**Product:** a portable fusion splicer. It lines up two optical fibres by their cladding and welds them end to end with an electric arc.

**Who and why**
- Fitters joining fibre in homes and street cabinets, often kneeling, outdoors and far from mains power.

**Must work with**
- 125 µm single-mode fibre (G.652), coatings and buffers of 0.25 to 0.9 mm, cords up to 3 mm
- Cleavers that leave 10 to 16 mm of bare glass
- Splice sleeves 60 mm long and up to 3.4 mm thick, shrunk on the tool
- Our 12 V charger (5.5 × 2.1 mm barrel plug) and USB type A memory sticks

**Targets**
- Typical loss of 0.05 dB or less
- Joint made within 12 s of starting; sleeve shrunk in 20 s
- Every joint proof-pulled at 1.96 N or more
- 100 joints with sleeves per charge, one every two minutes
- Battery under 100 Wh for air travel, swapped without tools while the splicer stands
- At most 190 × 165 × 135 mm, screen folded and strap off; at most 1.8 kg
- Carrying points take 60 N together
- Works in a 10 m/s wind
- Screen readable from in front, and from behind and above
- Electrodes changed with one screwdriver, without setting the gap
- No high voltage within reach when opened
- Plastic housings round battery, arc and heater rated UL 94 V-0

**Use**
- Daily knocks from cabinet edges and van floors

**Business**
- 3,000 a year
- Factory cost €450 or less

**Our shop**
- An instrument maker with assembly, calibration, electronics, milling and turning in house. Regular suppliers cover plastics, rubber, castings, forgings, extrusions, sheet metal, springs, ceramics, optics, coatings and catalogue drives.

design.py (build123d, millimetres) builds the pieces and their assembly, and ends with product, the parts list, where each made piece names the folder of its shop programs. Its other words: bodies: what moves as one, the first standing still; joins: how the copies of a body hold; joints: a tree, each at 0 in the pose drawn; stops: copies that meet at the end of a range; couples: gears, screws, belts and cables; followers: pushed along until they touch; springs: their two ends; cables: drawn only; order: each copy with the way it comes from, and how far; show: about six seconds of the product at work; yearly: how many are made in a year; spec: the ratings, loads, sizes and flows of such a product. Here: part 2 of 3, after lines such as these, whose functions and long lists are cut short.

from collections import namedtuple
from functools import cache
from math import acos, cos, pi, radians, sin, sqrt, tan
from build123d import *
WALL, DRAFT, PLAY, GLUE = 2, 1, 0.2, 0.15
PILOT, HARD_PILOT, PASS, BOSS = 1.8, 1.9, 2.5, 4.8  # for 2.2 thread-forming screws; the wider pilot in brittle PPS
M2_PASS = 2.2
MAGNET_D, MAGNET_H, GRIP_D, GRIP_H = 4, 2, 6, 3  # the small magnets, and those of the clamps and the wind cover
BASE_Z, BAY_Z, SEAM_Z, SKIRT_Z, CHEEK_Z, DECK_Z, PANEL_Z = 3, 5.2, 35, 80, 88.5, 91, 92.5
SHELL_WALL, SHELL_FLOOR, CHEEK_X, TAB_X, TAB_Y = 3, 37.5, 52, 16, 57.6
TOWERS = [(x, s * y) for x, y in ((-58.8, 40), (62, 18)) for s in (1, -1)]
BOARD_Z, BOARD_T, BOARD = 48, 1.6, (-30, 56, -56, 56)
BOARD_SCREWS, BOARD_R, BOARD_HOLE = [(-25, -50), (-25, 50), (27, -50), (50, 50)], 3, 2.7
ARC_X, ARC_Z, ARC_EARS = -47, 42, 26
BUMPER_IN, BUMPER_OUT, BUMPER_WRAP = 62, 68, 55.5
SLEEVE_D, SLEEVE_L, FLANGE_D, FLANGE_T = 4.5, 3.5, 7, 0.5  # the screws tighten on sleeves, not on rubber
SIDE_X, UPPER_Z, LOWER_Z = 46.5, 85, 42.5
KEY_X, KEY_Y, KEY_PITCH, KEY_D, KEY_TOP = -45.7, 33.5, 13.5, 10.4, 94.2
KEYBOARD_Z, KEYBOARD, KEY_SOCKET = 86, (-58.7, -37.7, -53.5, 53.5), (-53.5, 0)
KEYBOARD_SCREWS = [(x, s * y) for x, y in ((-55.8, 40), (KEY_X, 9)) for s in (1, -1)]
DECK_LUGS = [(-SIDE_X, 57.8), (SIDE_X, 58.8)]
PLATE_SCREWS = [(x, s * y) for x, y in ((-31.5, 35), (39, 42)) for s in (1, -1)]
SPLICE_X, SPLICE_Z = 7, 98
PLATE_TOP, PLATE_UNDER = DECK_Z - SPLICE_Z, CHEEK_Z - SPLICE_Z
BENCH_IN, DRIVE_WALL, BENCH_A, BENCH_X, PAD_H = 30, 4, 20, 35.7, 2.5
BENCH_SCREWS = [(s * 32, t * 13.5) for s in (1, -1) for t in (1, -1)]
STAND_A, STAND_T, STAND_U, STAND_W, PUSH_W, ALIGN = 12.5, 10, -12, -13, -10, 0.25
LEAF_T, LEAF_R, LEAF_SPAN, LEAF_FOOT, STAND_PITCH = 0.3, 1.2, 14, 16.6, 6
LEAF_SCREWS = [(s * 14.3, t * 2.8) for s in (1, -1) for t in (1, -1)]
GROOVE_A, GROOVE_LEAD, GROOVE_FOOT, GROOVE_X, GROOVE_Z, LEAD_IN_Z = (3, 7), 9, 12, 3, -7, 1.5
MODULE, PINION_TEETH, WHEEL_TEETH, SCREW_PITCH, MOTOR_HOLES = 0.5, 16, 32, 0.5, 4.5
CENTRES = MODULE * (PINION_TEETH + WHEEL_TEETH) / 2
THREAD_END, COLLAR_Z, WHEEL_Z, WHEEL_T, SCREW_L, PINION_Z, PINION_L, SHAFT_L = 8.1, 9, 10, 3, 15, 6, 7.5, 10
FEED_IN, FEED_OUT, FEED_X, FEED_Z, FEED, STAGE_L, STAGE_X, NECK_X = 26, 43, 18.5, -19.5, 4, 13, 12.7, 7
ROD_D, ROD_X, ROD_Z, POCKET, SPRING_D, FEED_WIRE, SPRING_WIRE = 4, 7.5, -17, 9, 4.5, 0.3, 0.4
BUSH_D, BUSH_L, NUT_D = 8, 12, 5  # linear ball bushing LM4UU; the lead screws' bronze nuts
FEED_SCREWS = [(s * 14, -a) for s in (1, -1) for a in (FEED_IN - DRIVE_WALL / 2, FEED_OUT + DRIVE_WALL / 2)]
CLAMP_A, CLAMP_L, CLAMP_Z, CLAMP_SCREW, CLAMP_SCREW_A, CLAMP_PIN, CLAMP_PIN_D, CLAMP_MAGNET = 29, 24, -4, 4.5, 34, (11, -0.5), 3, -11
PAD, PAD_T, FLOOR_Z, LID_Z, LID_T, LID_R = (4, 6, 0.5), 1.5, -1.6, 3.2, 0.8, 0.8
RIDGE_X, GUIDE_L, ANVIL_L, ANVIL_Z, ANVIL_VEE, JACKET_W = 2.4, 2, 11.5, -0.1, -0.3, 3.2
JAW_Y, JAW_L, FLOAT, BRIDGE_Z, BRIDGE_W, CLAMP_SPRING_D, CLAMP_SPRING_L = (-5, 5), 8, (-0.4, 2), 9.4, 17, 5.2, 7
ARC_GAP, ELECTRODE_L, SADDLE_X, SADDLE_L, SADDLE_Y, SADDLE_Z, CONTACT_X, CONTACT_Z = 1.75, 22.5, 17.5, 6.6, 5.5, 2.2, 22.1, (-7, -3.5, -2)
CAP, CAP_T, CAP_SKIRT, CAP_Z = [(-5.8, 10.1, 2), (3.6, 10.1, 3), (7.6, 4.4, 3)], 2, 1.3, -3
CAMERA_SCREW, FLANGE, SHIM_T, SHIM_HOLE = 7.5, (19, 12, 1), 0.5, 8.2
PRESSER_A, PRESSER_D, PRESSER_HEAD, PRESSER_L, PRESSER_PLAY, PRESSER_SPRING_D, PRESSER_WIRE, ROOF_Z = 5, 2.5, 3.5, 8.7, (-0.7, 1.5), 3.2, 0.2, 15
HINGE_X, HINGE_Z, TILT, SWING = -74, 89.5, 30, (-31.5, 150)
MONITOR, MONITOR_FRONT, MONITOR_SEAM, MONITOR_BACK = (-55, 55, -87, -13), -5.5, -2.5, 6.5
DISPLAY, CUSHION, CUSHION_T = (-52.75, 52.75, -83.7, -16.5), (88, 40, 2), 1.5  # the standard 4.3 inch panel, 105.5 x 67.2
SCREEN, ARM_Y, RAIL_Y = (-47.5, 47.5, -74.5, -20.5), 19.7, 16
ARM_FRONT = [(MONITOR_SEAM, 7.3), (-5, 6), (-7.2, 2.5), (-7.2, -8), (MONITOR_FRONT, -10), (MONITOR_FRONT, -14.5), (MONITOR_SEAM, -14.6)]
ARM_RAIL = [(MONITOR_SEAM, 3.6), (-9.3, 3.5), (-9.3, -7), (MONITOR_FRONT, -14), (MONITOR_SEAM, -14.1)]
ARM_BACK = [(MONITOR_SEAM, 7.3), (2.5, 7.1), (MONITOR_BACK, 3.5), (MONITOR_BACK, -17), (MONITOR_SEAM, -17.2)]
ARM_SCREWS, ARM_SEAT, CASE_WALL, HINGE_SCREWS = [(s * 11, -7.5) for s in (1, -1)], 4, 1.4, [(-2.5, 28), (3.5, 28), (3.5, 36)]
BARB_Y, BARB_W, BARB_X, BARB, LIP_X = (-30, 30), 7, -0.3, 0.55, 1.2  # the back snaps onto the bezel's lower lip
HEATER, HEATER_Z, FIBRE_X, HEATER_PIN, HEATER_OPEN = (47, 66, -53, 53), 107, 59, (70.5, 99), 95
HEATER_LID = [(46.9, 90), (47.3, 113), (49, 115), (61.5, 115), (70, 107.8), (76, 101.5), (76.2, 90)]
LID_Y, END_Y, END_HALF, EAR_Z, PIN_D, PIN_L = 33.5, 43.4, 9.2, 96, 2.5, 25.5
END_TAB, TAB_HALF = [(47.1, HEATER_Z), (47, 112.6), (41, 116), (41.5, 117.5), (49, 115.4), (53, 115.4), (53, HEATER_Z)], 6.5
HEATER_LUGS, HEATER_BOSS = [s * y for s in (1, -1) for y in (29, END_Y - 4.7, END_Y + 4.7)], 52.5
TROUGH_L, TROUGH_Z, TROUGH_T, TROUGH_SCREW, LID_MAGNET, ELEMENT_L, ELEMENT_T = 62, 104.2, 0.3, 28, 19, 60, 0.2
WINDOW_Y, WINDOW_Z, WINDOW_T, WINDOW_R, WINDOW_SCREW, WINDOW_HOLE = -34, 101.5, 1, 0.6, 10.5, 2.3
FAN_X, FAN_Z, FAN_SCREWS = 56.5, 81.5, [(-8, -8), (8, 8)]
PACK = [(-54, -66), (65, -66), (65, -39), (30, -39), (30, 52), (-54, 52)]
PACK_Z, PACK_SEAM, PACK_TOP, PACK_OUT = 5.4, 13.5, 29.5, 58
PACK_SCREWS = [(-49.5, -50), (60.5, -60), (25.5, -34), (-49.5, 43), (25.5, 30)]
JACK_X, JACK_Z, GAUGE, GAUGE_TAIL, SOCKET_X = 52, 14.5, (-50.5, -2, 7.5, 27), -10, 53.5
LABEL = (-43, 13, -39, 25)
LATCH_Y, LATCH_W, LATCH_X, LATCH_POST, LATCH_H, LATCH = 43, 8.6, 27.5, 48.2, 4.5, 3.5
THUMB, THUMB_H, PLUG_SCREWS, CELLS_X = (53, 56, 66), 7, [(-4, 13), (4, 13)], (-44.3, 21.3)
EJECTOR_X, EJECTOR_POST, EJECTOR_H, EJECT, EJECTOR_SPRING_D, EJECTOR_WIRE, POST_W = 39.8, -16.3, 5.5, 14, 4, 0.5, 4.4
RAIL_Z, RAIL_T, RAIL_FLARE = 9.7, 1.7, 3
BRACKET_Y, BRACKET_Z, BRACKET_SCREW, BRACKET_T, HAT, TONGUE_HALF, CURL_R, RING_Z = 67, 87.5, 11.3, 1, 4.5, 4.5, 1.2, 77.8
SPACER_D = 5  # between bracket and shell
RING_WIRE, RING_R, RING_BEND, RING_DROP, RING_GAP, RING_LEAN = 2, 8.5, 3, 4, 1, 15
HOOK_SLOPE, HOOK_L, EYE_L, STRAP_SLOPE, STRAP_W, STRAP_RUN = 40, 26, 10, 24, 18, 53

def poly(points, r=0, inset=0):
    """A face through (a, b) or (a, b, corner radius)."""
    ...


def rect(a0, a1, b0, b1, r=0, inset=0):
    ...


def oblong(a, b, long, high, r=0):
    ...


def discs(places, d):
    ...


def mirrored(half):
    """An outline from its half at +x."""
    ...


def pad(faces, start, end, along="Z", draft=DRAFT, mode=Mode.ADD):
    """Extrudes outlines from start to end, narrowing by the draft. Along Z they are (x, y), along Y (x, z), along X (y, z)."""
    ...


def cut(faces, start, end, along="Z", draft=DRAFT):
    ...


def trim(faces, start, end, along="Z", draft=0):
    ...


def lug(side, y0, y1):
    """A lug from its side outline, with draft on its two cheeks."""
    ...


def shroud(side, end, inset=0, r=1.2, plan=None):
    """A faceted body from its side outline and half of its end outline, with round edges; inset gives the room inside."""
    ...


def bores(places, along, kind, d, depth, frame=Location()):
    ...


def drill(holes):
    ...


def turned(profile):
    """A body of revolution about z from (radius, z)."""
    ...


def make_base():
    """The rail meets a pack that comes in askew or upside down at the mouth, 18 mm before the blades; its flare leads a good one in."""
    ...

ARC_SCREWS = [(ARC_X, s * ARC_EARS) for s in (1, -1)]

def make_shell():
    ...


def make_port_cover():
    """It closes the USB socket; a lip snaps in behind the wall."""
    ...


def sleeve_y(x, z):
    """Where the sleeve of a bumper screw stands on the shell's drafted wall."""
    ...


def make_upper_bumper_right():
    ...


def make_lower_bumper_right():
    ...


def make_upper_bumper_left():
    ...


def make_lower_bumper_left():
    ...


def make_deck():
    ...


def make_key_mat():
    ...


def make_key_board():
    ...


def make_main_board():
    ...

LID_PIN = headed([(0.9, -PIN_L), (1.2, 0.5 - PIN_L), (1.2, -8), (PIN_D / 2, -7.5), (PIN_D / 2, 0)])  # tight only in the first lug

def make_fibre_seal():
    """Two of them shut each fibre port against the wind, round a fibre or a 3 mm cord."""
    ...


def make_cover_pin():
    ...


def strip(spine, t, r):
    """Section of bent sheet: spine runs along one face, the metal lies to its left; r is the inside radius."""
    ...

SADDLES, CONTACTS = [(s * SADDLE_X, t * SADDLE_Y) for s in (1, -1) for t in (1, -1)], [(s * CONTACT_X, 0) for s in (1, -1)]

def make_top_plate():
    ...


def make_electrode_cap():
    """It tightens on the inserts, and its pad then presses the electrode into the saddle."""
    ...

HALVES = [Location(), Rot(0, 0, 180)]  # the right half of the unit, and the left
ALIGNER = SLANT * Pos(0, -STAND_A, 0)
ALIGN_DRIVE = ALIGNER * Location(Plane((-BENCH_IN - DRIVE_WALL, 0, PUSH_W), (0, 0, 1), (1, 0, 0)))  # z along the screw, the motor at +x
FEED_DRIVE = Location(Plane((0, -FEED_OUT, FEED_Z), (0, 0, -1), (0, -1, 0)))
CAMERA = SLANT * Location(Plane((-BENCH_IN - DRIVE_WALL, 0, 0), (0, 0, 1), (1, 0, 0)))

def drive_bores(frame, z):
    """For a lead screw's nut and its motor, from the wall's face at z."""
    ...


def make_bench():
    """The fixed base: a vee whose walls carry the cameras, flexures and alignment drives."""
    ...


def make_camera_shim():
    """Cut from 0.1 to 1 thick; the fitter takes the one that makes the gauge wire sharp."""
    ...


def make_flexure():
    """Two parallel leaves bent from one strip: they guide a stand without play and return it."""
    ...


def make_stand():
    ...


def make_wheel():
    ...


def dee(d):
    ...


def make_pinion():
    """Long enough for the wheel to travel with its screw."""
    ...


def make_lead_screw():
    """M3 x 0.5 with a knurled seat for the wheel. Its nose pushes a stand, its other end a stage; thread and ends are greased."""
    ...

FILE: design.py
FEED_BRACKET = [(-FEED_IN + DRIVE_WALL, PLATE_UNDER), (-FEED_IN, PLATE_UNDER), (-FEED_IN, -23), (-FEED_OUT, -23), (-FEED_OUT, PLATE_UNDER), (-FEED_OUT - DRIVE_WALL, PLATE_UNDER),
                (-FEED_OUT - DRIVE_WALL, -37), (-FEED_OUT, -37), (-FEED_OUT, -26), (-FEED_IN + DRIVE_WALL, -26)]
RODS = [(s * ROD_X, ROD_Z) for s in (1, -1)]

FEED_BORES = (drive_bores(FEED_DRIVE, DRIVE_WALL) + bores([(x, -FEED_OUT - DRIVE_WALL, z) for x, z in RODS], (0, 1, 0), "ream", ROD_D + 0.03, 26)
              + bores([(x, y, PLATE_UNDER) for x, y in FEED_SCREWS], (0, 0, -1), "tap", 2, 5))


def make_feed_bracket():
    """Holds a stage's two rods and its drive; its walls are the stage's stops."""
    with BuildPart() as p:
        pad(poly(FEED_BRACKET), -FEED_X, FEED_X, "X", 0)
        drill(FEED_BORES)
    return p.part


STAGE = mirrored([(STAGE_X, -22.5), (STAGE_X, -11.8), (NECK_X, -11.8), (NECK_X, CLAMP_Z)])
STAGE_BORES = (bores([(x, STAGE_L, z) for x, z in RODS], (0, -1, 0), "flat", BUSH_D + 0.1, BUSH_L)  # the ball bushings are bonded with the rods in them
               + bores([(x, STAGE_L, z) for x, z in RODS], (0, -1, 0), "drill", ROD_D + 0.4, STAGE_L + 0.5)
               + bores([(0, STAGE_L, ROD_Z)], (0, -1, 0), "flat", 5, POCKET)
               + bores([(s * CLAMP_SCREW, FEED_OUT - CLAMP_SCREW_A, CLAMP_Z) for s in (1, -1)], (0, 0, -1), "tap", 2, 5.5))


def make_stage():
    with BuildPart() as p:
        pad(poly(STAGE), 0, STAGE_L, "Y", 0)
        drill(STAGE_BORES)
    return p.part


LID_TAIL, RIDGE = 1.7, mirrored([(RIDGE_X, FLOOR_Z), (RIDGE_X, LEAD_IN_Z)])
LEDGE_Z = CLAMP_PIN[1] - LID_TAIL
CLAMP = [(-15, CLAMP_Z), (16.5, CLAMP_Z), (16.5, LEDGE_Z), (14, LEDGE_Z), (14, 0.7), (12.2, 2.5), (8, 2.5), (8, FLOOR_Z), *RIDGE, (-7, FLOOR_Z), (-7, LID_Z), (-15, LID_Z)]


def from_nose(side, a):
    """The y of a place `a` from a clamp's inner end. side: 1 for the right clamp, -1 for the left; their +x is the splicer's front."""
    return side * (a - CLAMP_L / 2)


def clamp_bores(side):
    return (bores([(s * CLAMP_SCREW, side * (CLAMP_SCREW_A - CLAMP_A), FLOOR_Z) for s in (1, -1)], (0, 0, -1), "drill", M2_PASS, 3)
            + bores([(CLAMP_MAGNET, 0, LID_Z)], (0, 0, -1), "flat", GRIP_D + 0.1, GRIP_H)
            + bores([(CLAMP_PIN[0], CLAMP_L / 2, CLAMP_PIN[1])], (0, -1, 0), "ream", CLAMP_PIN_D - 0.02, CLAMP_L + 0.6))


def vee(apex, top):
    """Section of a 90 degree groove."""
    return poly([(0, apex), (top - apex, top), (apex - top, top)])


def clamp_body(side):
    """A vee centres a coating or a buffer on the anvil; behind it a jacket lies in a slot, sunk so that its fibre is level with the V-groove."""
    with BuildPart() as p:
        pad(poly(CLAMP), -CLAMP_L / 2, CLAMP_L / 2, "Y", 0)
        cut(rect(-3, 3, from_nose(side, GUIDE_L), side * CLAMP_L), ANVIL_Z, LID_Z, draft=0)
        cut(rect(-JACKET_W / 2, JACKET_W / 2, from_nose(side, ANVIL_L), side * CLAMP_L, 1.5), FLOOR_Z, LID_Z, draft=0)
        cut(vee(ANVIL_VEE, LEAD_IN_Z), -CLAMP_L / 2, CLAMP_L / 2, "Y", 0)
        drill(clamp_bores(side))
    return p.part


def make_clamp_body_right():
    return clamp_body(1)


def make_clamp_body_left():
    return clamp_body(-1)


EAR_Y, EAR_X, EAR_HOLE = CLAMP_L / 2 + 0.35, (CLAMP_PIN[0] - 3.5, CLAMP_PIN[0] + LID_TAIL), CLAMP_PIN_D + PLAY
EAR_BACK, EAR_FOOT, EAR_TOP = CLAMP_PIN[0] + 3.5, CLAMP_PIN[1] - 3.3, CLAMP_PIN[1] + 2.1
EARS, LID_PLAN, LID_WINDOW = [(-EAR_Y, EAR_FOOT), (-EAR_Y, LID_Z), (EAR_Y, LID_Z), (EAR_Y, EAR_FOOT)], (-15, EAR_X[0], -11, 11), (8, JAW_L + 2 * PLAY, 0.4)
LID_TAB = (-19, LID_PLAN[0], -6, 6)


def make_clamp_lid():
    """Steel, for the magnet. Its finger tab points to the rear, away from the open wind cover."""
    with BuildPart() as p:
        pad(strip(EARS, LID_T, LID_R), *EAR_X, "X", 0)
        pad([rect(*LID_PLAN), rect(*LID_TAB)], LID_Z, LID_Z + LID_T, draft=0)
        for s in (1, -1):
            pad(rect(EAR_X[0], EAR_BACK, EAR_FOOT, EAR_TOP), s * EAR_Y, s * (EAR_Y + LID_T), "Y", 0)
        cut(discs([CLAMP_PIN], EAR_HOLE), -20, 20, "Y", 0)
        cut([oblong(0, y, *LID_WINDOW) for y in JAW_Y], LID_Z, LID_Z + LID_T, draft=0)
    return p.part


LID_TOP, JAW_FOOT, JAW_TOP, SPRING_SEAT = LID_Z + LID_T, ANVIL_Z + PAD_T, BRIDGE_Z - FLOAT[1], BRIDGE_Z - CLAMP_SPRING_L
BRIDGE = mirrored([(9.5, LID_TOP), (5.2, LID_TOP), (5.2, BRIDGE_Z)])[::-1]
JAW = mirrored([(3.8, JAW_FOOT), (3.8, LID_TOP - FLOAT[0]), (5, LID_TOP - FLOAT[0]), (5, JAW_TOP - 0.6), (4.4, JAW_TOP)])
JAW_BORES = bores([(0, 0, JAW_TOP)], (0, 0, -1), "flat", CLAMP_SPRING_D + 0.3, JAW_TOP - SPRING_SEAT)


def make_clamp_bridge():
    with BuildPart() as p:
        pad(strip(BRIDGE, LID_T, LID_R), -BRIDGE_W / 2, BRIDGE_W / 2, "Y", 0)
    return p.part


def make_clamp_jaw():
    """Guided by the lid's window and the bridge's legs. The inner jaw presses 2.9 N on a coating, the outer 3.5 N on a 3 mm jacket."""
    with BuildPart() as p:
        pad(poly(JAW), -JAW_L / 2, JAW_L / 2, "Y", 0)
        drill(JAW_BORES)
    return p.part


def make_pad():
    with BuildPart() as p:
        pad(oblong(0, 0, *PAD), 0, PAD_T, draft=0)
    return p.part


# ---- Monitor

def arm_block(outline, start, end, inset=0):
    with BuildPart() as p:
        pad(poly(outline), -ARM_Y - 1, ARM_Y + 1, "Y", 0)
        trim(oblong(0, 0, 2 * (ARM_Y - inset), 60), start, end, "X", DRAFT)
    return p.part


@cache
def bezel_outer():
    with BuildPart() as p:
        pad(rect(*MONITOR, 5), MONITOR_SEAM, MONITOR_FRONT, "X")
        fillet(p.faces().sort_by(Axis.X)[0].edges(), 1)
        cut(rect(*MONITOR, 5, 2.6), MONITOR_FRONT, MONITOR_FRONT + 0.4, "X", 0)
        add(arm_block(ARM_FRONT, MONITOR_SEAM, -12))
        with BuildPart():
            add(arm_block(ARM_RAIL, MONITOR_SEAM, -12))
            cut(oblong(0, 0, 2 * RAIL_Y + 0.4, 60), -12, 0, "X")
    return p.part


def make_bezel():
    with BuildPart() as p:
        add(bezel_outer())
        cut(rect(*DISPLAY, 0.5, -PLAY), MONITOR_SEAM, MONITOR_SEAM - 1, "X", 0)
        cut(rect(*SCREEN, 0, -0.3), 0, -10, "X", 0)
        cut(oblong(0, -2.1, 2 * ARM_Y - 4.4, 13), MONITOR_SEAM, -5, "X")
        lips = [rect(-50, 50, edge + s * (CASE_WALL + 0.15), panel - s * PLAY) for edge, panel, s in zip(MONITOR[2:], DISPLAY[2:], (1, -1))]
        pad(lips, MONITOR_SEAM, LIP_X, "X", 0.6)  # they stiffen the frame and locate the back
        cut(oblong(0, -15, 10, 6), LIP_X, 0, "X")
        cut(BARB_WINDOWS, MONITOR[2], DISPLAY[2], draft=0)
        pad(discs(ARM_SCREWS, BOSS), -5.2, -1, "X")
        cut(discs(ARM_SCREWS, PILOT), 5, -6, "X", 0)
    return p.part


BARB_WINDOWS, BARB_Z = [rect(MONITOR_SEAM, BARB_X + 0.1, y - BARB_W / 2 - PLAY, y + BARB_W / 2 + PLAY) for y in BARB_Y], MONITOR[2] + CASE_WALL


def screw_wells():
    cut(discs(ARM_SCREWS, 4.7), MONITOR_BACK, ARM_SEAT, "X")


@cache
def back_outer():
    with BuildPart() as p:
        pad(rect(*MONITOR, 5), MONITOR_SEAM, MONITOR_BACK, "X")
        fillet(p.faces().sort_by(Axis.X)[-1].edges(), 2)
        add(arm_block(ARM_BACK, MONITOR_SEAM, 12))
        cut([oblong(y, BARB_Z + 0.6, BARB_W + 0.2, 1.3) for y in BARB_Y], MONITOR_BACK, BARB_X, "X", 0.6)  # the steel that forms the barbs passes here
        screw_wells()
    return p.part

def make_monitor_back():
    with BuildPart() as p:
        add(back_outer())
        cut(rect(*MONITOR, 5, CASE_WALL), MONITOR_SEAM, MONITOR_BACK - 1.8, "X")
        add(arm_block([(-3, 5.2), (1.8, 5.1), (4.6, 2.6), (4.6, -16), (-3, -16.2)], MONITOR_SEAM, 12, 2.2), mode=Mode.SUBTRACT)
        pad(discs(ARM_SCREWS, 6.8), MONITOR_BACK - 1.5, 1, "X")
        for y in BARB_Y:
            pad(poly([(MONITOR_SEAM + PLAY, BARB_Z - 0.1), (BARB_X, BARB_Z - 0.1), (BARB_X, BARB_Z + BARB), (BARB_X - 0.5, BARB_Z + BARB)]), y - BARB_W / 2, y + BARB_W / 2, "Y", 0)
        ribs = [rect(s * y - 0.6, s * y + 0.6, -73, top) for s in (1, -1) for y, top in ((11, -10), (18.4, -14), (29, -14), (40, -14))]
        pad(ribs, MONITOR_BACK - 1.5, 1.5, "X")  # carry a hand's push into the arm
        screw_wells()
        cut(discs(ARM_SCREWS, PASS) + [oblong(0, -1.5, 8, 8, 1)], -1, 8, "X", 0)  # the display's lead leaves the window aslant
        cut(poly([(-3, -2.3), (2.2, -2.2), (2.2, 2.2), (-3, 2.3)]), -25, 25, "Y", 0)  # for the hinges' shafts
    return p.part


def make_display_cushion():
    """The ribs of the back squeeze it by a third."""
    with BuildPart() as p:
        pad(oblong(0, 0, *CUSHION), 0, CUSHION_T, draft=0)
    return p.part


# ---- Sleeve heater

WINDOW_AT = (WINDOW_Y + WINDOW_SCREW, WINDOW_Z)
END_MAGNETS, LID_MAGNETS = ([(HEATER_BOSS, s * y) for s in (-1, 1)] for y in (END_Y, LID_MAGNET))  # the lid's first works its sensor
TROUGH_SCREWS = [(HEATER_BOSS - 0.5, s * TROUGH_SCREW) for s in (1, -1)]
HOUSING_SIDE_HOLES = bores([(HEATER[0], *WINDOW_AT)], (1, 0, 0), "flat", HARD_PILOT, 7) + bores([(HEATER[0], WINDOW_Y, WINDOW_Z)], (1, 0, 0), "flat", 3 + GLUE, 3)
HOUSING_BORES = [h for s in (1, -1) for h in bores([(HEATER_PIN[0], s * (END_Y + 6.8), HEATER_PIN[1])], (0, -s, 0), "ream", PIN_D - 0.02, 23.3)]


@cache
def housing_outer():
    with BuildPart() as p:
        pad(rect(*HEATER, 2), DECK_Z, HEATER_Z)
        x, z = HEATER_PIN
        add([lug(poly([(65, DECK_Z), (x + 3.1, DECK_Z), (x + 2.9, z + 2.9, 2.8), (65, z + 2.9)]), y - 2.15, y + 2.15) for y in HEATER_LUGS])
        add([lug(poly([(49.5, DECK_Z), (64, DECK_Z), (63.6, 104), (49.9, 104, 5)]), s * (HEATER[3] - 1), s * (HEATER[3] + 1)) for s in (1, -1)])  # fibre guides
        pad([rect(HEATER[0], 58, s * (HEATER[3] - 2), s * (HEATER[3] + 2), 0.8) for s in (1, -1)], DECK_Z, DECK_Z + 4)  # feet
        cut([oblong(FIBRE_X, s * 55, 4.4, 6) for s in (1, -1)], HEATER_Z, 99)
        cut(discs(LID_MAGNETS[1:], MAGNET_D + GLUE), HEATER_Z, HEATER_Z - MAGNET_H, draft=0)
        cut(discs(END_MAGNETS, GRIP_D + GLUE), HEATER_Z, HEATER_Z - GRIP_H, draft=0)
    return p.part


@cache
def housing_moulding():
    with BuildPart() as p:
        add(housing_outer())
        cut(rect(*HEATER[:2], HEATER[2] + 0.6, HEATER[3] - 0.6, 2, WALL), DECK_Z, HEATER_Z - WALL)
        pad(discs(LID_MAGNETS[1:], 6.2), HEATER_Z - WALL, HEATER_Z - 3.5)
        pad(discs(END_MAGNETS, 8.2), HEATER_Z - WALL, HEATER_Z - GRIP_H - 1.5)
        cut(discs(END_MAGNETS, GRIP_D + GLUE), HEATER_Z, HEATER_Z - GRIP_H, draft=0)
        pad(discs(END_MAGNETS, 5.2) + [oblong(HEATER[0] + 2.6, y, 2, 3) for _, y in END_MAGNETS], HEATER_Z - GRIP_H, DECK_Z)
        pad(discs(TROUGH_SCREWS, BOSS) + [oblong(HEATER[0] + 2.6, y, 2, 3) for _, y in TROUGH_SCREWS], HEATER_Z - 1, HEATER_Z - 7)
        pad(oblong(HEATER[0] + 3.6, WINDOW_AT[0], 4.8, BOSS), HEATER_Z - 1, WINDOW_Z - 2.5)
        cut(discs(END_MAGNETS, HARD_PILOT), DECK_Z, DECK_Z + 8, draft=0)
        cut(discs(TROUGH_SCREWS, HARD_PILOT) + [oblong(FIBRE_X, 0, 6.8, TROUGH_L + 1)], DECK_Z, HEATER_Z, draft=0)
        drill(HOUSING_SIDE_HOLES)
    return p.part


def make_heater_housing():
    with BuildPart() as p:
        add(housing_moulding())
        drill(HOUSING_BORES)
    return p.part


def hood_end(half):
    return [(half + 0.3, 90), (half - 0.2, 116)]


@cache
def hood_outer(half):
    """The lid and the end clamps have one section."""
    with BuildPart() as p:
        add(shroud(HEATER_LID, hood_end(half), r=0.8))
        if half == LID_Y:
            cut([oblong(49.5, y, 8, 13) for y in (-14.5, 14.5)] + [oblong(59, 0, 5, 50), oblong(54, 0, 1, 16)], 116, 114.6, draft=0)
        else:
            add(lug(poly(END_TAB), -TAB_HALF, TAB_HALF))
            cut(oblong(59.5, 0, 1.2, 6), 116, 114.6, draft=0)
        trim(oblong(0, 0, 200, 200), EAR_Z, 130)
    return p.part


def hood_holes(half):
    return [h for s in (1, -1) for h in bores([(HEATER_PIN[0], s * (half + 0.2), HEATER_PIN[1])], (0, -s, 0), "flat", PIN_D + PLAY, 3)]


def hood(half, seats, d, high):
    with BuildPart() as p:
        add(hood_outer(half))
        for side in (HEATER_LID, [(60, 88), (60, 104.5), (85, 104.5), (85, 88)]):  # open at the rear, where its edge stops on the lugs
            add(shroud(side, hood_end(half), WALL), mode=Mode.SUBTRACT)
        x = HEATER_PIN[0]
        cut(poly([(40, 90), (40, HEATER_Z), (x - 3.8, HEATER_Z), (x - 3, EAR_Z), (x + 3, EAR_Z), (x + 3.3, 101.5), (80, 101.5), (80, 90)]), -40, 40, "Y", 0)
        cut(poly([(FIBRE_X - 2.1, 100), (FIBRE_X - 2, 111.5), (FIBRE_X + 2, 111.5), (FIBRE_X + 2.1, 100)]), -40, 40, "Y", 0)
        pad(discs(seats, d + 2.2) + [oblong(x - 2.2, y, 4.4, d + 1) for x, y in seats], 113.5, HEATER_Z)
        cut(discs(seats, d + GLUE), HEATER_Z, HEATER_Z + high, draft=0)
        cut(discs(seats, d - 1), HEATER_Z, 113, draft=0)
        drill(hood_holes(half))
    return p.part


def make_heater_lid():
    return hood(LID_Y, LID_MAGNETS, MAGNET_D, MAGNET_H)


def make_heater_clamp():
    with BuildPart() as p:
        add(hood(END_HALF, [(HEATER_BOSS, 0)], GRIP_D, GRIP_H))
        pad(oblong(FIBRE_X, 0, 3, PAD[1]), 113.5, HEATER_Z + PAD_T)  # carries the pad
    return p.part


def make_heater_pin():
    with BuildPart() as p:
        add(turned(LID_PIN))
    return p.part


TROUGH_EDGES, TROUGH_EAR, TROUGH_FLANK, TROUGH_HALF = (HEATER_BOSS - 3, FIBRE_X + 6), 6, 3.6, HEATER_Z - TROUGH_Z
TROUGH = [(TROUGH_EDGES[0], HEATER_Z), (FIBRE_X - TROUGH_HALF, HEATER_Z), (FIBRE_X, TROUGH_Z), (FIBRE_X + TROUGH_HALF, HEATER_Z), (TROUGH_EDGES[1], HEATER_Z)]
VEE = Pos(FIBRE_X, 0, TROUGH_Z) * Rot(0, -45, 0)  # x up the rear flank, z up the front one


def make_trough():
    """A vee that holds a sleeve of 3.4 x 60 level with the end clamps. Only its ends have ears, so the middle heats first and drives the air out."""
    with BuildPart() as p:
        pad(strip(TROUGH, TROUGH_T, TROUGH_T), -TROUGH_L / 2, TROUGH_L / 2, "Y", 0)
        with Locations([VEE * Pos(TROUGH_FLANK + 10, 0, 0), VEE * Pos(0, 0, TROUGH_FLANK + 10)]):
            Box(20, TROUGH_L - 2 * TROUGH_EAR, 20, mode=Mode.SUBTRACT)
        cut(discs(TROUGH_SCREWS, PASS), 100, 110, draft=0)
    return p.part


WINDOW = [(-7, -3.7), (7, -3.7), (7, -2), (WINDOW_SCREW + 2.2, -2), (WINDOW_SCREW + 2.2, 2), (7, 2), (7, 3.7), (-7, 3.7)]


def make_heater_window():
    with BuildPart() as p:
        pad(poly(WINDOW, WINDOW_R), 0, WINDOW_T, draft=0)
        cut(discs([(WINDOW_SCREW, 0)], WINDOW_HOLE), 0, WINDOW_T, draft=0)
    return p.part


# ---- Battery pack

def pack_half(z):
    with BuildPart() as p:
        pad(poly(PACK, 2.5), PACK_SEAM, z)
        fillet(p.faces().filter_by(Plane.XY).sort_by_distance((0, 0, z))[0].edges(), 1.2)
    return p.part


def pack_towers():
    x, y = PACK_SCREWS[1]
    return discs(PACK_SCREWS, 7.2) + [rect(x - 3.3, x + 3.3, y - 4.8, y)]


def pack_notches():
    """The jack and the socket are trapped between the halves."""
    for x, wide, y in ((JACK_X, 8, PACK[0][1]), (SOCKET_X, 12, PACK[2][1])):
        cut(poly([(x - wide / 2 - 0.1, PACK_SEAM), (x - wide / 2, JACK_Z - 4), (x + wide / 2, JACK_Z - 4), (x + wide / 2 + 0.1, PACK_SEAM), (x + wide / 2, JACK_Z + 4), (x - wide / 2, JACK_Z + 4)]), y - 3, y + 3, "Y", 0)


@cache
def pack_top_outer():
    with BuildPart() as p:
        add(pack_half(PACK_TOP))
        cut(rect(*LABEL, 1), PACK_TOP, PACK_TOP - 0.3, draft=0)  # recess for the label
        cut(discs(PACK_SCREWS, 4.7), PACK_TOP, PACK_SEAM + 1.8, draft=0.5)
    return p.part


def make_pack_top():
    with BuildPart() as p:
        add(pack_top_outer())
        cut(poly(PACK, 2.5, 1.8), PACK_SEAM, PACK_TOP - 1.8)
        pad(pack_towers(), PACK_TOP - 1.5, PACK_SEAM, draft=0.5)
        cut(discs(PACK_SCREWS, 4.7), PACK_TOP, PACK_SEAM + 1.8, draft=0.5)
        cut(discs(PACK_SCREWS, PASS), PACK_SEAM, PACK_TOP, draft=0)
        cut(oblong(GAUGE_TAIL, PACK[0][1], 4, 6), PACK_SEAM, PACK_SEAM + 1.2, draft=0)  # for the gauge's tail
        pack_notches()
    return p.part


CATCH = (LATCH_X - PLAY, 40, LATCH_Y - LATCH_W / 2 - 0.3, LATCH_Y + LATCH_W / 2 + 0.5)
KEYWAY = (PACK[3][0] - 0.4, PACK[3][0] + RAIL_FLARE + RAIL_T + 0.7, PACK[0][1] + 1.8, PACK[3][1] + 5)


@cache
def pack_bottom_outer():
    with BuildPart() as p:
        add(pack_half(PACK_Z))
        cut(rect(*CATCH), PACK_Z, BAY_Z + LATCH_H + 0.5)  # for the latch
        cut(rect(*KEYWAY), PACK_Z, RAIL_Z + 0.5)  # for the rail
    return p.part


def make_pack_bottom():
    with BuildPart() as p:
        add(pack_bottom_outer())
        with BuildPart(mode=Mode.SUBTRACT):
            pad(poly(PACK, 2.5, 1.8), PACK_SEAM, PACK_Z + 1.8)
            cut([rect(*CATCH, 0, -1.8), rect(*KEYWAY, 0, -1.8)], PACK_Z, RAIL_Z + 2.3)
        pad(pack_towers() + [oblong(JACK_X, -51, 10, 1.6)], PACK_Z + 1, PACK_SEAM)
        cut(discs(PACK_SCREWS, PILOT), PACK_SEAM, PACK_Z + 1.8, draft=0)
        pack_notches()
    return p.part


LATCH_SPRING_X, LATCH_SPRING_D = (33, LATCH_POST - POST_W / 2), 3.2
EJECTOR_Y = (PACK[2][1] - EJECT, EJECTOR_POST + 4.8)
EJECTOR_SPRING_Y, EJECTOR_Z = (EJECTOR_Y[0] + 2.5, EJECTOR_POST - POST_W / 2), BAY_Z + EJECTOR_SPRING_D / 2 + 0.1


@cache
def latch_outer():
    half = LATCH_W / 2
    with BuildPart() as p:
        pad(poly([(LATCH_X, half), (LATCH_X, 0.5), (LATCH_X + LATCH, -half), (THUMB[1], -half), (THUMB[1], half)]), 0, LATCH_H)  # the pack pushes the ramp aside
        pad(rect(*THUMB[:2], 0, THUMB[2] - LATCH_Y, 1), 0, THUMB_H)  # stands out of the left side, in the bumper's arch
    return p.part


def make_latch():
    with BuildPart() as p:
        add(latch_outer())
        cut(rect(LATCH_SPRING_X[0], LATCH_POST, -1.8, 1.8), 0, 3.4)
        cut(rect(LATCH_POST - 2.2 - LATCH - 0.1, LATCH_POST + 2.3, -2.4, 2.4), 0, LATCH_H)
    return p.part


@cache
def ejector_outer():
    with BuildPart() as p:
        pad(rect(-LATCH_W / 2, LATCH_W / 2, *EJECTOR_Y, 1), 0, EJECTOR_H)
    return p.part


def make_ejector():
    """Once the latch is pushed back, it draws the pack off the blades and slides it 14 mm out, to be gripped."""
    with BuildPart() as p:
        add(ejector_outer())
        cut(rect(-2.3, 2.3, EJECTOR_SPRING_Y[0], EJECTOR_POST), 0, EJECTOR_SPRING_D + 0.3)
        cut(rect(-2.4, 2.4, EJECTOR_SPRING_Y[1] - EJECT - PLAY, EJECTOR_POST + POST_W / 2 + 0.1), 0, EJECTOR_H)
    return p.part


# ---- Strap fittings

RING_Y = HAT - CURL_R
EAR_HALF, EAR_HIGH, EAR_R, BRACKET_HOLE, HAT_HALF = 15.5, 5, 2, 2.8, 6
CURL_TIP = pi / 2 * (CURL_R + BRACKET_T / 2)
BRACKET = [(EAR_HALF, 0), (HAT_HALF, 0), (HAT_HALF, -HAT), (-HAT_HALF, -HAT), (-HAT_HALF, 0), (-EAR_HALF, 0)]


def make_strap_bracket(shut=True):
    """Its ears lie on y = 0 with their screws at z = 0. The curl is shut once the ring lies in it."""
    drop = RING_Z - BRACKET_Z
    with BuildPart() as p:
        pad(strip(BRACKET, BRACKET_T, BRACKET_T), -EAR_HIGH, EAR_HIGH, draft=0)
        trim(oblong(0, 0, 2 * EAR_HALF, 2 * EAR_HIGH, EAR_R), -10, 10, "Y")
        cut(discs([(s * BRACKET_SCREW, 0) for s in (1, -1)], BRACKET_HOLE), -2, 1, "Y", 0)
        with BuildSketch(Plane.YZ) as curl:
            with Locations((-RING_Y, drop)):
                Circle(CURL_R + BRACKET_T)
                Circle(CURL_R, mode=Mode.SUBTRACT)
                Rectangle(10, 10, align=(Align.MAX if shut else Align.CENTER, Align.MIN), mode=Mode.SUBTRACT)
            add(rect(-HAT - BRACKET_T, -HAT, drop, -EAR_HIGH))
            if not shut:
                add(rect(CURL_R - RING_Y, CURL_R - RING_Y + BRACKET_T, drop, drop + CURL_TIP))
        extrude(amount=TONGUE_HALF, both=True)
    return p.part


def wire(path, d):
    return Solid.sweep(Face(Wire.make_circle(d / 2, Plane(path @ 0, z_dir=path % 0))), path)


def make_d_ring():
    """Its bar lies on the x axis; the gap between its ends is hidden in the bracket's curl."""
    with BuildPart() as p:
        with BuildLine(Plane.XZ) as path:
            FilletPolyline((RING_GAP / 2, 0), (RING_R, 0), (RING_R, -RING_DROP), radius=RING_BEND)
            ThreePointArc((RING_R, -RING_DROP), (0, -RING_DROP - RING_R), (-RING_R, -RING_DROP))
            FilletPolyline((-RING_R, -RING_DROP), (-RING_R, 0), (-RING_GAP / 2, 0), radius=RING_BEND)
        add(wire(path.wire(), RING_WIRE))
    return p.part


# ---- Bought parts

def make_screw(d, length, head, high, socket):
    with BuildPart() as p:
        add(turned([(0, -length), (0.38 * d, -length), (d / 2, 0.12 * d - length), (d / 2, 0), (head / 2, 0), (head / 2, high, 0.1 * d if socket else 0.5 * high), (0, high)]))
        with BuildSketch(Plane.XY.offset(high)):
            if socket:
                RegularPolygon(socket / 2, 6, major_radius=False)
            else:
                Rectangle(d, 0.25 * d), Rectangle(0.25 * d, d)
        extrude(amount=-0.55 * high, mode=Mode.SUBTRACT)
    return p.part


def make_tube(d, length, bore=0):
    with BuildPart() as p:
        add(turned([(bore / 2, 0), (d / 2, 0), (d / 2, length), (bore / 2, length)]))
    return p.part


def make_insert(thread):
    with BuildPart() as p:
        add(turned([(thread / 2, -4), (thread / 2 + 0.5, -4), (thread / 2 + 0.5, 0), (thread / 2, 0)]))
    return p.part


def make_sleeve():
    with BuildPart() as p:
        add(turned([(1.6, 0), (SLEEVE_D / 2, 0), (SLEEVE_D / 2, SLEEVE_L - FLANGE_T), (FLANGE_D / 2, SLEEVE_L - FLANGE_T), (FLANGE_D / 2, SLEEVE_L), (1.6, SLEEVE_L)]))
    return p.part


def make_contact():
    foot, shoulder, tip = CONTACT_Z
    with BuildPart() as p:
        add(turned([(0, foot), (1, foot), (1, shoulder), (0.5, shoulder), (0.5, tip), (0, tip)]))
    return p.part


def make_presser():
    with BuildPart() as p:
        add(turned([(0, 0), (PRESSER_D / 2, 0, 0.2), (PRESSER_D / 2, PRESSER_L - 1), (PRESSER_HEAD / 2, PRESSER_L - 1), (PRESSER_HEAD / 2, PRESSER_L), (0, PRESSER_L)]))
    return p.part


def make_element():
    """A foil on both flanks of the trough, which stretches with it; thermistor and fuse sit in the middle."""
    reach = (TROUGH_FLANK - 0.3) / sqrt(2)
    with BuildPart() as p:
        pad(strip([(FIBRE_X + reach, TROUGH_Z + reach), (FIBRE_X, TROUGH_Z), (FIBRE_X - reach, TROUGH_Z + reach)], ELEMENT_T, 2 * TROUGH_T), -ELEMENT_L / 2, ELEMENT_L / 2, "Y", 0)
        add(VEE * Pos(1.8, 0, -1.4) * make_block(2, 8, 1.3))
    return p.part


def make_block(long, wide, high):
    with BuildPart() as p:
        pad(oblong(0, 0, long, wide), 0, high, draft=0)
    return p.part


def make_led():
    with BuildPart() as p:
        add(turned([(0, 0), (1.9, 0), (1.9, 1), (1.5, 1), (1.5, 5.2, 1.4), (0, 5.2)]))
        pad(oblong(0, 0, 3, 0.5), 0, -4, draft=0)
    return p.part


def make_motor():
    with BuildPart() as p:
        pad(oblong(0, 0, 10, 12), 0, -9, draft=0)
        add(turned([(0, -19), (5, -19), (5, -9), (2, -9), (2, 0.7), (0, 0.7)]))
        cut(discs([(0, s * MOTOR_HOLES) for s in (1, -1)], 1.6), 0, -3, draft=0)
        cut(discs([(0, 0)], 3), 0.7, -3, draft=0)
    return p.part


def make_motor_shaft():
    with BuildPart() as p:
        pad(discs([(0, 0)], 2.98), -3, 2, draft=0)
        pad(dee(2.98), 2, SHAFT_L, draft=0)
    return p.part


def make_camera():
    with BuildPart() as p:
        add(turned([(0, 0), (4, 0), (4, 15), (3, 15), (3, 20), (0, 20)]))
        pad(oblong(0, 0, *FLANGE), 0, -2, draft=0)
        pad(oblong(0, 0, 10, 12), -2, -10, draft=0)
        cut(discs([(s * CAMERA_SCREW, 0) for s in (1, -1)], M2_PASS), 0, -2, draft=0)
    return p.part


def make_groove_block():
    """A 125 micron fibre lies in the 90 degree groove with its axis at z = 0. A tall vee leads it in from 1.5 mm aside, short of a 10 mm cleave's coating."""
    with BuildPart() as p:
        for top, near, far in ((0, *GROOVE_A), (LEAD_IN_Z, GROOVE_A[1], GROOVE_LEAD)):
            pad(poly(mirrored([(GROOVE_X, GROOVE_Z), (GROOVE_X, -2), (1.8, top)])), -near, -far, "Y", 0)
        cut(vee(-0.1, LEAD_IN_Z), 0, -GROOVE_LEAD, "Y", 0)
        pad(rect(-GROOVE_X, GROOVE_X, -GROOVE_LEAD, -GROOVE_FOOT), GROOVE_Z, CLAMP_Z - 0.8, draft=0)
    return p.part

def make_electrode():
    """Its two collars lie at the ends of the saddle, whose draft gives them their play."""
    near, far = (SADDLE_X - ARC_GAP / 2 + s * SADDLE_L / 2 for s in (-1, 1))
    with BuildPart() as p:
        add(turned([(0, 0), (0.1, 0), (1, 4), (1, near - 1), (2, near - 1), (2, near), (1, near), (1, far), (2, far), (2, ELECTRODE_L), (0, ELECTRODE_L)]))
    return p.part


def make_display():
    with BuildPart() as p:
        pad(rect(*DISPLAY), MONITOR_SEAM - 1, 0.5, "X", 0)
        pad(rect(*SCREEN), MONITOR_SEAM - 1, MONITOR_FRONT + 0.4, "X", 0)
        pad(oblong(0, -23, 18, 8), 0.5, 3.5, "X", 0)  # backlight driver, touch controller and socket
    return p.part


def make_hinge_barrel():
    with BuildPart() as p:
        pad(discs([(0, 0)], 7), -6, 6, "Y", 0)
        pad(rect(-1, 1, -10.5, 0), -4, 4, "Y", 0)
        cut(discs([(0, 0)], 4), -6, 6, "Y", 0)
        cut(discs([(0, ARM_SCREWS[0][1])], PASS), -2, 2, "X", 0)
    return p.part


def make_hinge_shaft():
    with BuildPart() as p:
        pad(discs([(0, 0)], 4), ARM_SCREWS[0][0] - 6, 25, "Y", 0)
        pad(rect(-4.8, 6, 24, 39), -2, 0, draft=0)
        cut(discs(HINGE_SCREWS, PASS), -2, 0, draft=0)
    return p.part


def make_fan():
    with BuildPart() as p:
        pad(oblong(0, 0, 20, 20, 1.5), 0, -6, draft=0)
        cut(discs([(0, 0)], 18.5) + discs(FAN_SCREWS, 2.3), 0, -6, draft=0)
        pad(discs([(0, 0)], 9), -0.5, -6, draft=0)
        pad([oblong(0, 0, 19, 1.2), oblong(0, 0, 1.2, 19)], -5, -6, draft=0)
    return p.part


def make_arc_module():
    with BuildPart() as p:
        pad(oblong(0, 0, 22, 44, 2), SHELL_FLOOR - ARC_Z + 0.5, 15, draft=0)
        pad(oblong(0, 0, 8, 2 * ARC_EARS + 7, 2), 0, 2, draft=0)
        cut(discs([(0, s * ARC_EARS) for s in (1, -1)], 2.8), 0, 2, draft=0)
    return p.part


def make_cells():
    """Six cells of 18.4 x 65 side by side in shrink film, with their board across one end."""
    with BuildPart() as p:
        pad(oblong(-7, PACK_Z + 1.8 + 9.5, 111, 19, 9.4), *CELLS_X, "X", 0)
        pad(oblong(-3.5, PACK_Z + 1.8 + 9.5, 78, 17), CELLS_X[0], CELLS_X[0] - 7, "X", 0)
    return p.part


def make_jack():
    """DC barrel jack, 5.5 x 2.1."""
    with BuildPart() as p:
        pad(oblong(0, 0, 8, 8), 0.2, 2.1, "Y", 0)
        pad(oblong(0, 0, 9.6, 10), 2.1, 14.1, "Y", 0)
        cut(discs([(0, 0)], 5.8), 0, 10, "Y", 0)
        pad(discs([(0, 0)], 2), 10, 1.5, "Y", 0)
    return p.part


def make_socket():
    with BuildPart() as p:
        pad(oblong(0, 0, 12, 8), -0.3, -2.1, "Y", 0)
        pad(oblong(0, 0, 14, 10), -2.1, -11.1, "Y", 0)
        cut([oblong(k * 3.5, 0, 1.6, 5.6) for k in (-1, 0, 1)], 0, -8, "Y", 0)
    return p.part


def make_plug():
    with BuildPart() as p:
        pad(oblong(0, 0, 14, 10), 0.2, 9, "Y", 0)
        pad(rect(-7, 7, 9, 16), 9.5 - JACK_Z, 11.5 - JACK_Z, draft=0)
        pad([oblong(k * 3.5, 0, 0.8, 4) for k in (-1, 0, 1)], 0.2, -6, "Y", 3)
        cut(discs(PLUG_SCREWS, PASS), -6, 0, draft=0)
    return p.part


def make_gauge():
    """Membrane key with five lamps; it follows the draft of both halves of the pack."""
    y, lean = PACK[0][1], tan(radians(DRAFT))
    with BuildPart() as p:
        pad(strip([(y + lean * abs(z - PACK_SEAM), z) for z in (GAUGE[2], PACK_SEAM, GAUGE[3])], 0.4, 1), *GAUGE[:2], "X", 0)
        pad([oblong(-19, 19.5, 9, 9, 2)] + [rect(-49 + 5 * k, -44.8 + 5 * k, 16, 22 - k) for k in range(5)], y - 0.1, y - 0.8, "Y", 0)
    return p.part


EYE = Pos(HOOK_L, 0, 0) * Rot(0, STRAP_SLOPE - HOOK_SLOPE, 0)


def make_hook():
    """Swivel snap hook; its nose is at the origin and it runs along x."""
    with BuildLine(Plane.XY.rotated((40, 0, 0))) as loop:
        FilletPolyline((HOOK_L - 5, 0.9), (11, 4.6), (-3, 4.6), (-3, -4.6), (11, -4.6), (HOOK_L - 5, -0.9), radius=4.4)
    with BuildLine(Plane.XZ) as eye:
        FilletPolyline((1, 1.5), (1, 11.5), (EYE_L, 11.5), (EYE_L, -11.5), (1, -11.5), (1, -1.5), radius=3)
    with BuildPart() as p:
        add(Rot(0, 90, 0) * turned([(0, HOOK_L - 8), (2, HOOK_L - 8), (3, HOOK_L - 5), (3, HOOK_L - 2), (1.8, HOOK_L - 2), (1.8, HOOK_L - 1), (3.2, HOOK_L - 1), (3.2, HOOK_L + 4, 1.5), (0, HOOK_L + 4)]))
        add([wire(loop.wire(), 2.4), EYE * wire(eye.wire(), 2.2)])
    return p.part


RING = Pos(0, -BRACKET_Y - RING_Y, RING_Z) * Rot(-RING_LEAN, 0, 0)
HOOK = Pos((RING * Pos(RING_R * cos(radians(HOOK_SLOPE + 15)), 0, -RING_DROP - RING_R * sin(radians(HOOK_SLOPE + 15)))).position) * Rot(0, HOOK_SLOPE, 0)
STRAP_END = HOOK * EYE * Pos(EYE_L, 0, 0)


def make_strap():
    """Webbing with a sewn loop at each end, laid round the rear."""
    y = -STRAP_END.position.Y
    with BuildPart() as p:
        pad(strip([(2, -y + 0.6), (STRAP_RUN - 8, -y + 0.6), (STRAP_RUN, -y + 10), (STRAP_RUN, y - 10), (STRAP_RUN - 8, y - 0.6), (2, y - 0.6)][::-1], 1.2, 5), -STRAP_W / 2, STRAP_W / 2, draft=0)
        ends = [(0, -y), (0, y)]
        pad(discs(ends, 4.8) + [oblong(10, v, 20, 2.4) for _, v in ends], -STRAP_W / 2, STRAP_W / 2, draft=0)
        cut(discs(ends, 2.5), -STRAP_W, STRAP_W, draft=0)
    return p.part


# ---- Where everything stands

SPLICE = Pos(SPLICE_X, 0, SPLICE_Z)
UNIT = [SPLICE * half for half in HALVES]
DRIVES = [side * drive for drive in (ALIGN_DRIVE, FEED_DRIVE) for side in UNIT]
CLAMPS = [SPLICE * Pos(0, s * CLAMP_A, 0) * HALVES[1] for s in (-1, 1)]  # fed right in, each is 13 mm from the electrodes
JAWS = [clamp * Pos(0, y, 0) for clamp in CLAMPS for y in JAW_Y]
CAPS, CAMERAS = [side * HALVES[1] * Pos(SADDLE_X, 0, 0) for side in UNIT], [side * CAMERA * Pos(0, 0, -SHIM_T) for side in UNIT]
STAND_MARK, STAGE_MARK = (-2.5, -STAND_A - STAND_T / 2, -14.5), (-STAGE_X, -36, -18.5)  # magnets that the position sensors read
STAND_SENSOR, STAGE_SENSOR, SENSOR = (-2.5, DRIVE_WALL - FEED_IN, -14.5), (-16, -34, -23), (5, 5, 1.5)
SCREEN_AT = Pos(HINGE_X, 0, HINGE_Z) * Rot(0, TILT, 0)
DRAWN = Pos(0, -PACK_OUT, 0)
UP, DOWN, RIGHT, LEFT, FRONT, REAR = (0, 0, 1), (0, 0, -1), (0, -1, 0), (0, 1, 0), (-1, 0, 0), (1, 0, 0)
SIDES = [(-1, RIGHT), (1, LEFT)]


def facing(at, way):
    """A place whose z points that way."""
    return Location(Plane(at, z_dir=way))


def on(places, z, way=UP):
    return [facing((x, y, z), way) for x, y in places]


BUMPER_SEATS = [facing((x, s * sleeve_y(x, z), z), way) for s, way in SIDES for z in (UPPER_Z, LOWER_Z) for x in (-SIDE_X, SIDE_X)]


def other_side(place):
    """The place of the same symmetrical piece on the left."""
    p = Plane(place)
    flip = lambda v: (v.X, -v.Y, v.Z)
    return Location(Plane(flip(p.origin), flip(p.x_dir), flip(p.z_dir)))


if __name__ == "__main__":
    tapping, long_tapping, fan_screw = (make_screw(2.2, n, 4.2, 1.8, 0) for n in (6.5, 9.5, 13))
    m3x10, m25x10, m2x4, m2x6, m16x6 = (make_screw(*s) for s in ((3, 10, 5.5, 3, 2.5), (2.5, 10, 4.5, 2.5, 2), (2, 4, 3.8, 2, 1.5), (2, 6, 3.8, 2, 1.5), (1.6, 6, 3, 1.6, 1.5)))
    pan25x6, pan25x8, pan25x10, pan2x6 = (make_screw(*s, 0) for s in ((2.5, 6, 5, 2.1), (2.5, 8, 5, 2.1), (2.5, 10, 5, 2.1), (2, 6, 4, 1.6)))
    magnet, grip_magnet, led, soft_pad, seal = make_tube(MAGNET_D, MAGNET_H), make_tube(GRIP_D, GRIP_H), make_led(), make_pad(), make_fibre_seal()
    insert, cap_insert, sleeve, spacer, contact = make_insert(3), make_insert(2), make_sleeve(), make_tube(SPACER_D, BRACKET_Y - BUMPER_IN, 2.7), make_contact()
    sensor, position_sensor, jaw, bridge = make_block(3, 4, 1.5), make_block(*SENSOR), make_clamp_jaw(), make_clamp_bridge()
    key_mat, cover_pin, cap, electrode, camera = make_key_mat(), make_cover_pin(), make_electrode_cap(), make_electrode(), make_camera()
    flexure, stand, groove, presser = make_flexure(), make_stand(), make_groove_block(), make_presser()
    bush, nut, shim, washer, heater_pin = make_tube(BUSH_D, BUSH_L, ROD_D + 0.03), make_tube(NUT_D, DRIVE_WALL, 3), make_camera_shim(), make_tube(6, 0.5, 2.7), make_heater_pin()
    presser_spring = make_tube(PRESSER_SPRING_D, ROOF_Z - PRESSER_L, PRESSER_SPRING_D - 2 * PRESSER_WIRE)
    motor, shaft, pinion, wheel, lead_screw = make_motor(), make_motor_shaft(), make_pinion(), make_wheel(), make_lead_screw()
    feed_bracket, stage, rod, feed_spring = make_feed_bracket(), make_stage(), make_tube(ROD_D, 24), make_tube(SPRING_D, POCKET + FEED, SPRING_D - 2 * FEED_WIRE)
    clamp_lid, clamp_pin, clamp_spring, heater_clamp = make_clamp_lid(), make_tube(CLAMP_PIN_D, 8), make_tube(CLAMP_SPRING_D, CLAMP_SPRING_L, CLAMP_SPRING_D - 2 * SPRING_WIRE), make_heater_clamp()
    barrel, hinge_shaft, bracket, ring, hook = make_hinge_barrel(), make_hinge_shaft(), make_strap_bracket(), make_d_ring(), make_hook()
    assembly = Compound(children=[
        Location() * make_base(),  # Base-1
        Location() * make_shell(),  # Shell-1
        Location() * make_port_cover(),  # Port cover-1
        Location() * make_deck(),  # Deck-1
        Location() * make_upper_bumper_right(),  # Upper bumper right-1
        Location() * make_upper_bumper_left(),  # Upper bumper left-1
        Location() * make_lower_bumper_right(),  # Lower bumper right-1
        Location() * make_lower_bumper_left(),  # Lower bumper left-1
        *[at * sleeve for at in BUMPER_SEATS],  # Bumper sleeve
        *[at * Pos(0, 0, SLEEVE_L) * m3x10 for at in BUMPER_SEATS],  # Bumper screw
        *[facing((x, s * y, UPPER_Z), way) * insert for s, way in SIDES for x, y in DECK_LUGS],  # Insert
        *[at * pan25x8 for at in on(TOWERS, SEAM_Z - WALL, DOWN)],  # Base screw
        Pos(0, 0, BOARD_Z) * make_main_board(),  # Main board-1
        Pos(ARC_X, 0, ARC_Z) * make_arc_module(),  # Arc module-1
        *[at * pan25x6 for at in on(BOARD_SCREWS, BOARD_Z + BOARD_T) + on(ARC_SCREWS, ARC_Z + 2)],  # Board screw
        *[Pos(KEY_X, s * KEY_Y, KEYBOARD_Z) * key_mat for s in (-1, 1)],  # Key mat
        Pos(0, 0, KEYBOARD_Z - BOARD_T) * make_key_board(),  # Key board-1
        *[at * tapping for at in on(KEYBOARD_SCREWS, KEYBOARD_Z - BOARD_T, DOWN)],  # Key screw
        SPLICE * make_top_plate(),  # Top plate-1
        *[at * long_tapping for at in on(PLATE_SCREWS, DECK_Z)],  # Plate screw
        *[side * facing((-ARC_GAP / 2, 0, 0), FRONT) * electrode for side in UNIT],  # Electrode
        *[SPLICE * at * cap_insert for at in on(SADDLES, SADDLE_Z)],  # Cap insert
        *[at * cap for at in CAPS],  # Electrode cap
        *[side * Pos(-CONTACT_X, 0, 0) * contact for side in UNIT],  # Contact pin
        *[at * Pos(0, s * SADDLE_Y, SADDLE_Z + CAP_T) * pan2x6 for at in CAPS for s in (1, -1)],  # Cap screw
        SPLICE * make_bench(),  # Bench-1
        *[SPLICE * at * pan25x10 for at in on(BENCH_SCREWS[2:], PLATE_TOP + PAD_H)],  # Front bench screw
        *[SPLICE * at * pan25x8 for at in on(BENCH_SCREWS[:2], PLATE_TOP)],  # Rear bench screw
        *[at * camera for at in CAMERAS],  # Camera
        *[at * shim for at in CAMERAS],  # Camera shim
        *[at * facing((s * CAMERA_SCREW, 0, -2), DOWN) * m2x6 for at in CAMERAS for s in (1, -1)],  # Camera screw
        *[side * ALIGNER * Pos(STAND_U, 0, -BENCH_IN) * flexure for side in UNIT],  # Flexure
        *[side * ALIGNER * Pos(STAND_U + u, y, LEAF_T - BENCH_IN) * m2x4 for side in UNIT for u, y in LEAF_SCREWS],  # Flexure screw
        *[side * ALIGNER * stand for side in UNIT],  # Stand
        *[side * ALIGNER * facing((STAND_U + s * STAND_PITCH / 2, 0, STAND_W - LEAF_T), DOWN) * m2x4 for side in UNIT for s in (1, -1)],  # Stand screw
        *[side * groove for side in UNIT],  # V-groove
        *[at * Pos(CENTRES, 0, 0) * motor for at in DRIVES[:2]],  # Align motor
        *[at * Pos(CENTRES, 0, 0) * shaft for at in DRIVES[:2]],  # Align motor shaft
        *[at * Pos(CENTRES, 0, 0) * motor for at in DRIVES[2:]],  # Feed motor
        *[at * Pos(CENTRES, 0, 0) * shaft for at in DRIVES[2:]],  # Feed motor shaft
        *[at * Pos(CENTRES, s * MOTOR_HOLES, DRIVE_WALL) * m16x6 for at in DRIVES for s in (1, -1)],  # Motor screw
        *[at * Pos(CENTRES, 0, PINION_Z) * pinion for at in DRIVES],  # Pinion
        *[at * Pos(0, 0, WHEEL_Z) * wheel for at in DRIVES],  # Wheel
        *[at * lead_screw for at in DRIVES],  # Lead screw
        *[at * nut for at in DRIVES],  # Lead nut
        *[side * feed_bracket for side in UNIT],  # Feed bracket
        *[side * at * pan2x6 for side in UNIT for at in on(FEED_SCREWS, PLATE_TOP)],  # Feed screw
        *[side * facing((x, -FEED_OUT - DRIVE_WALL + 0.5, z), LEFT) * rod for side in UNIT for x, z in RODS],  # Rod
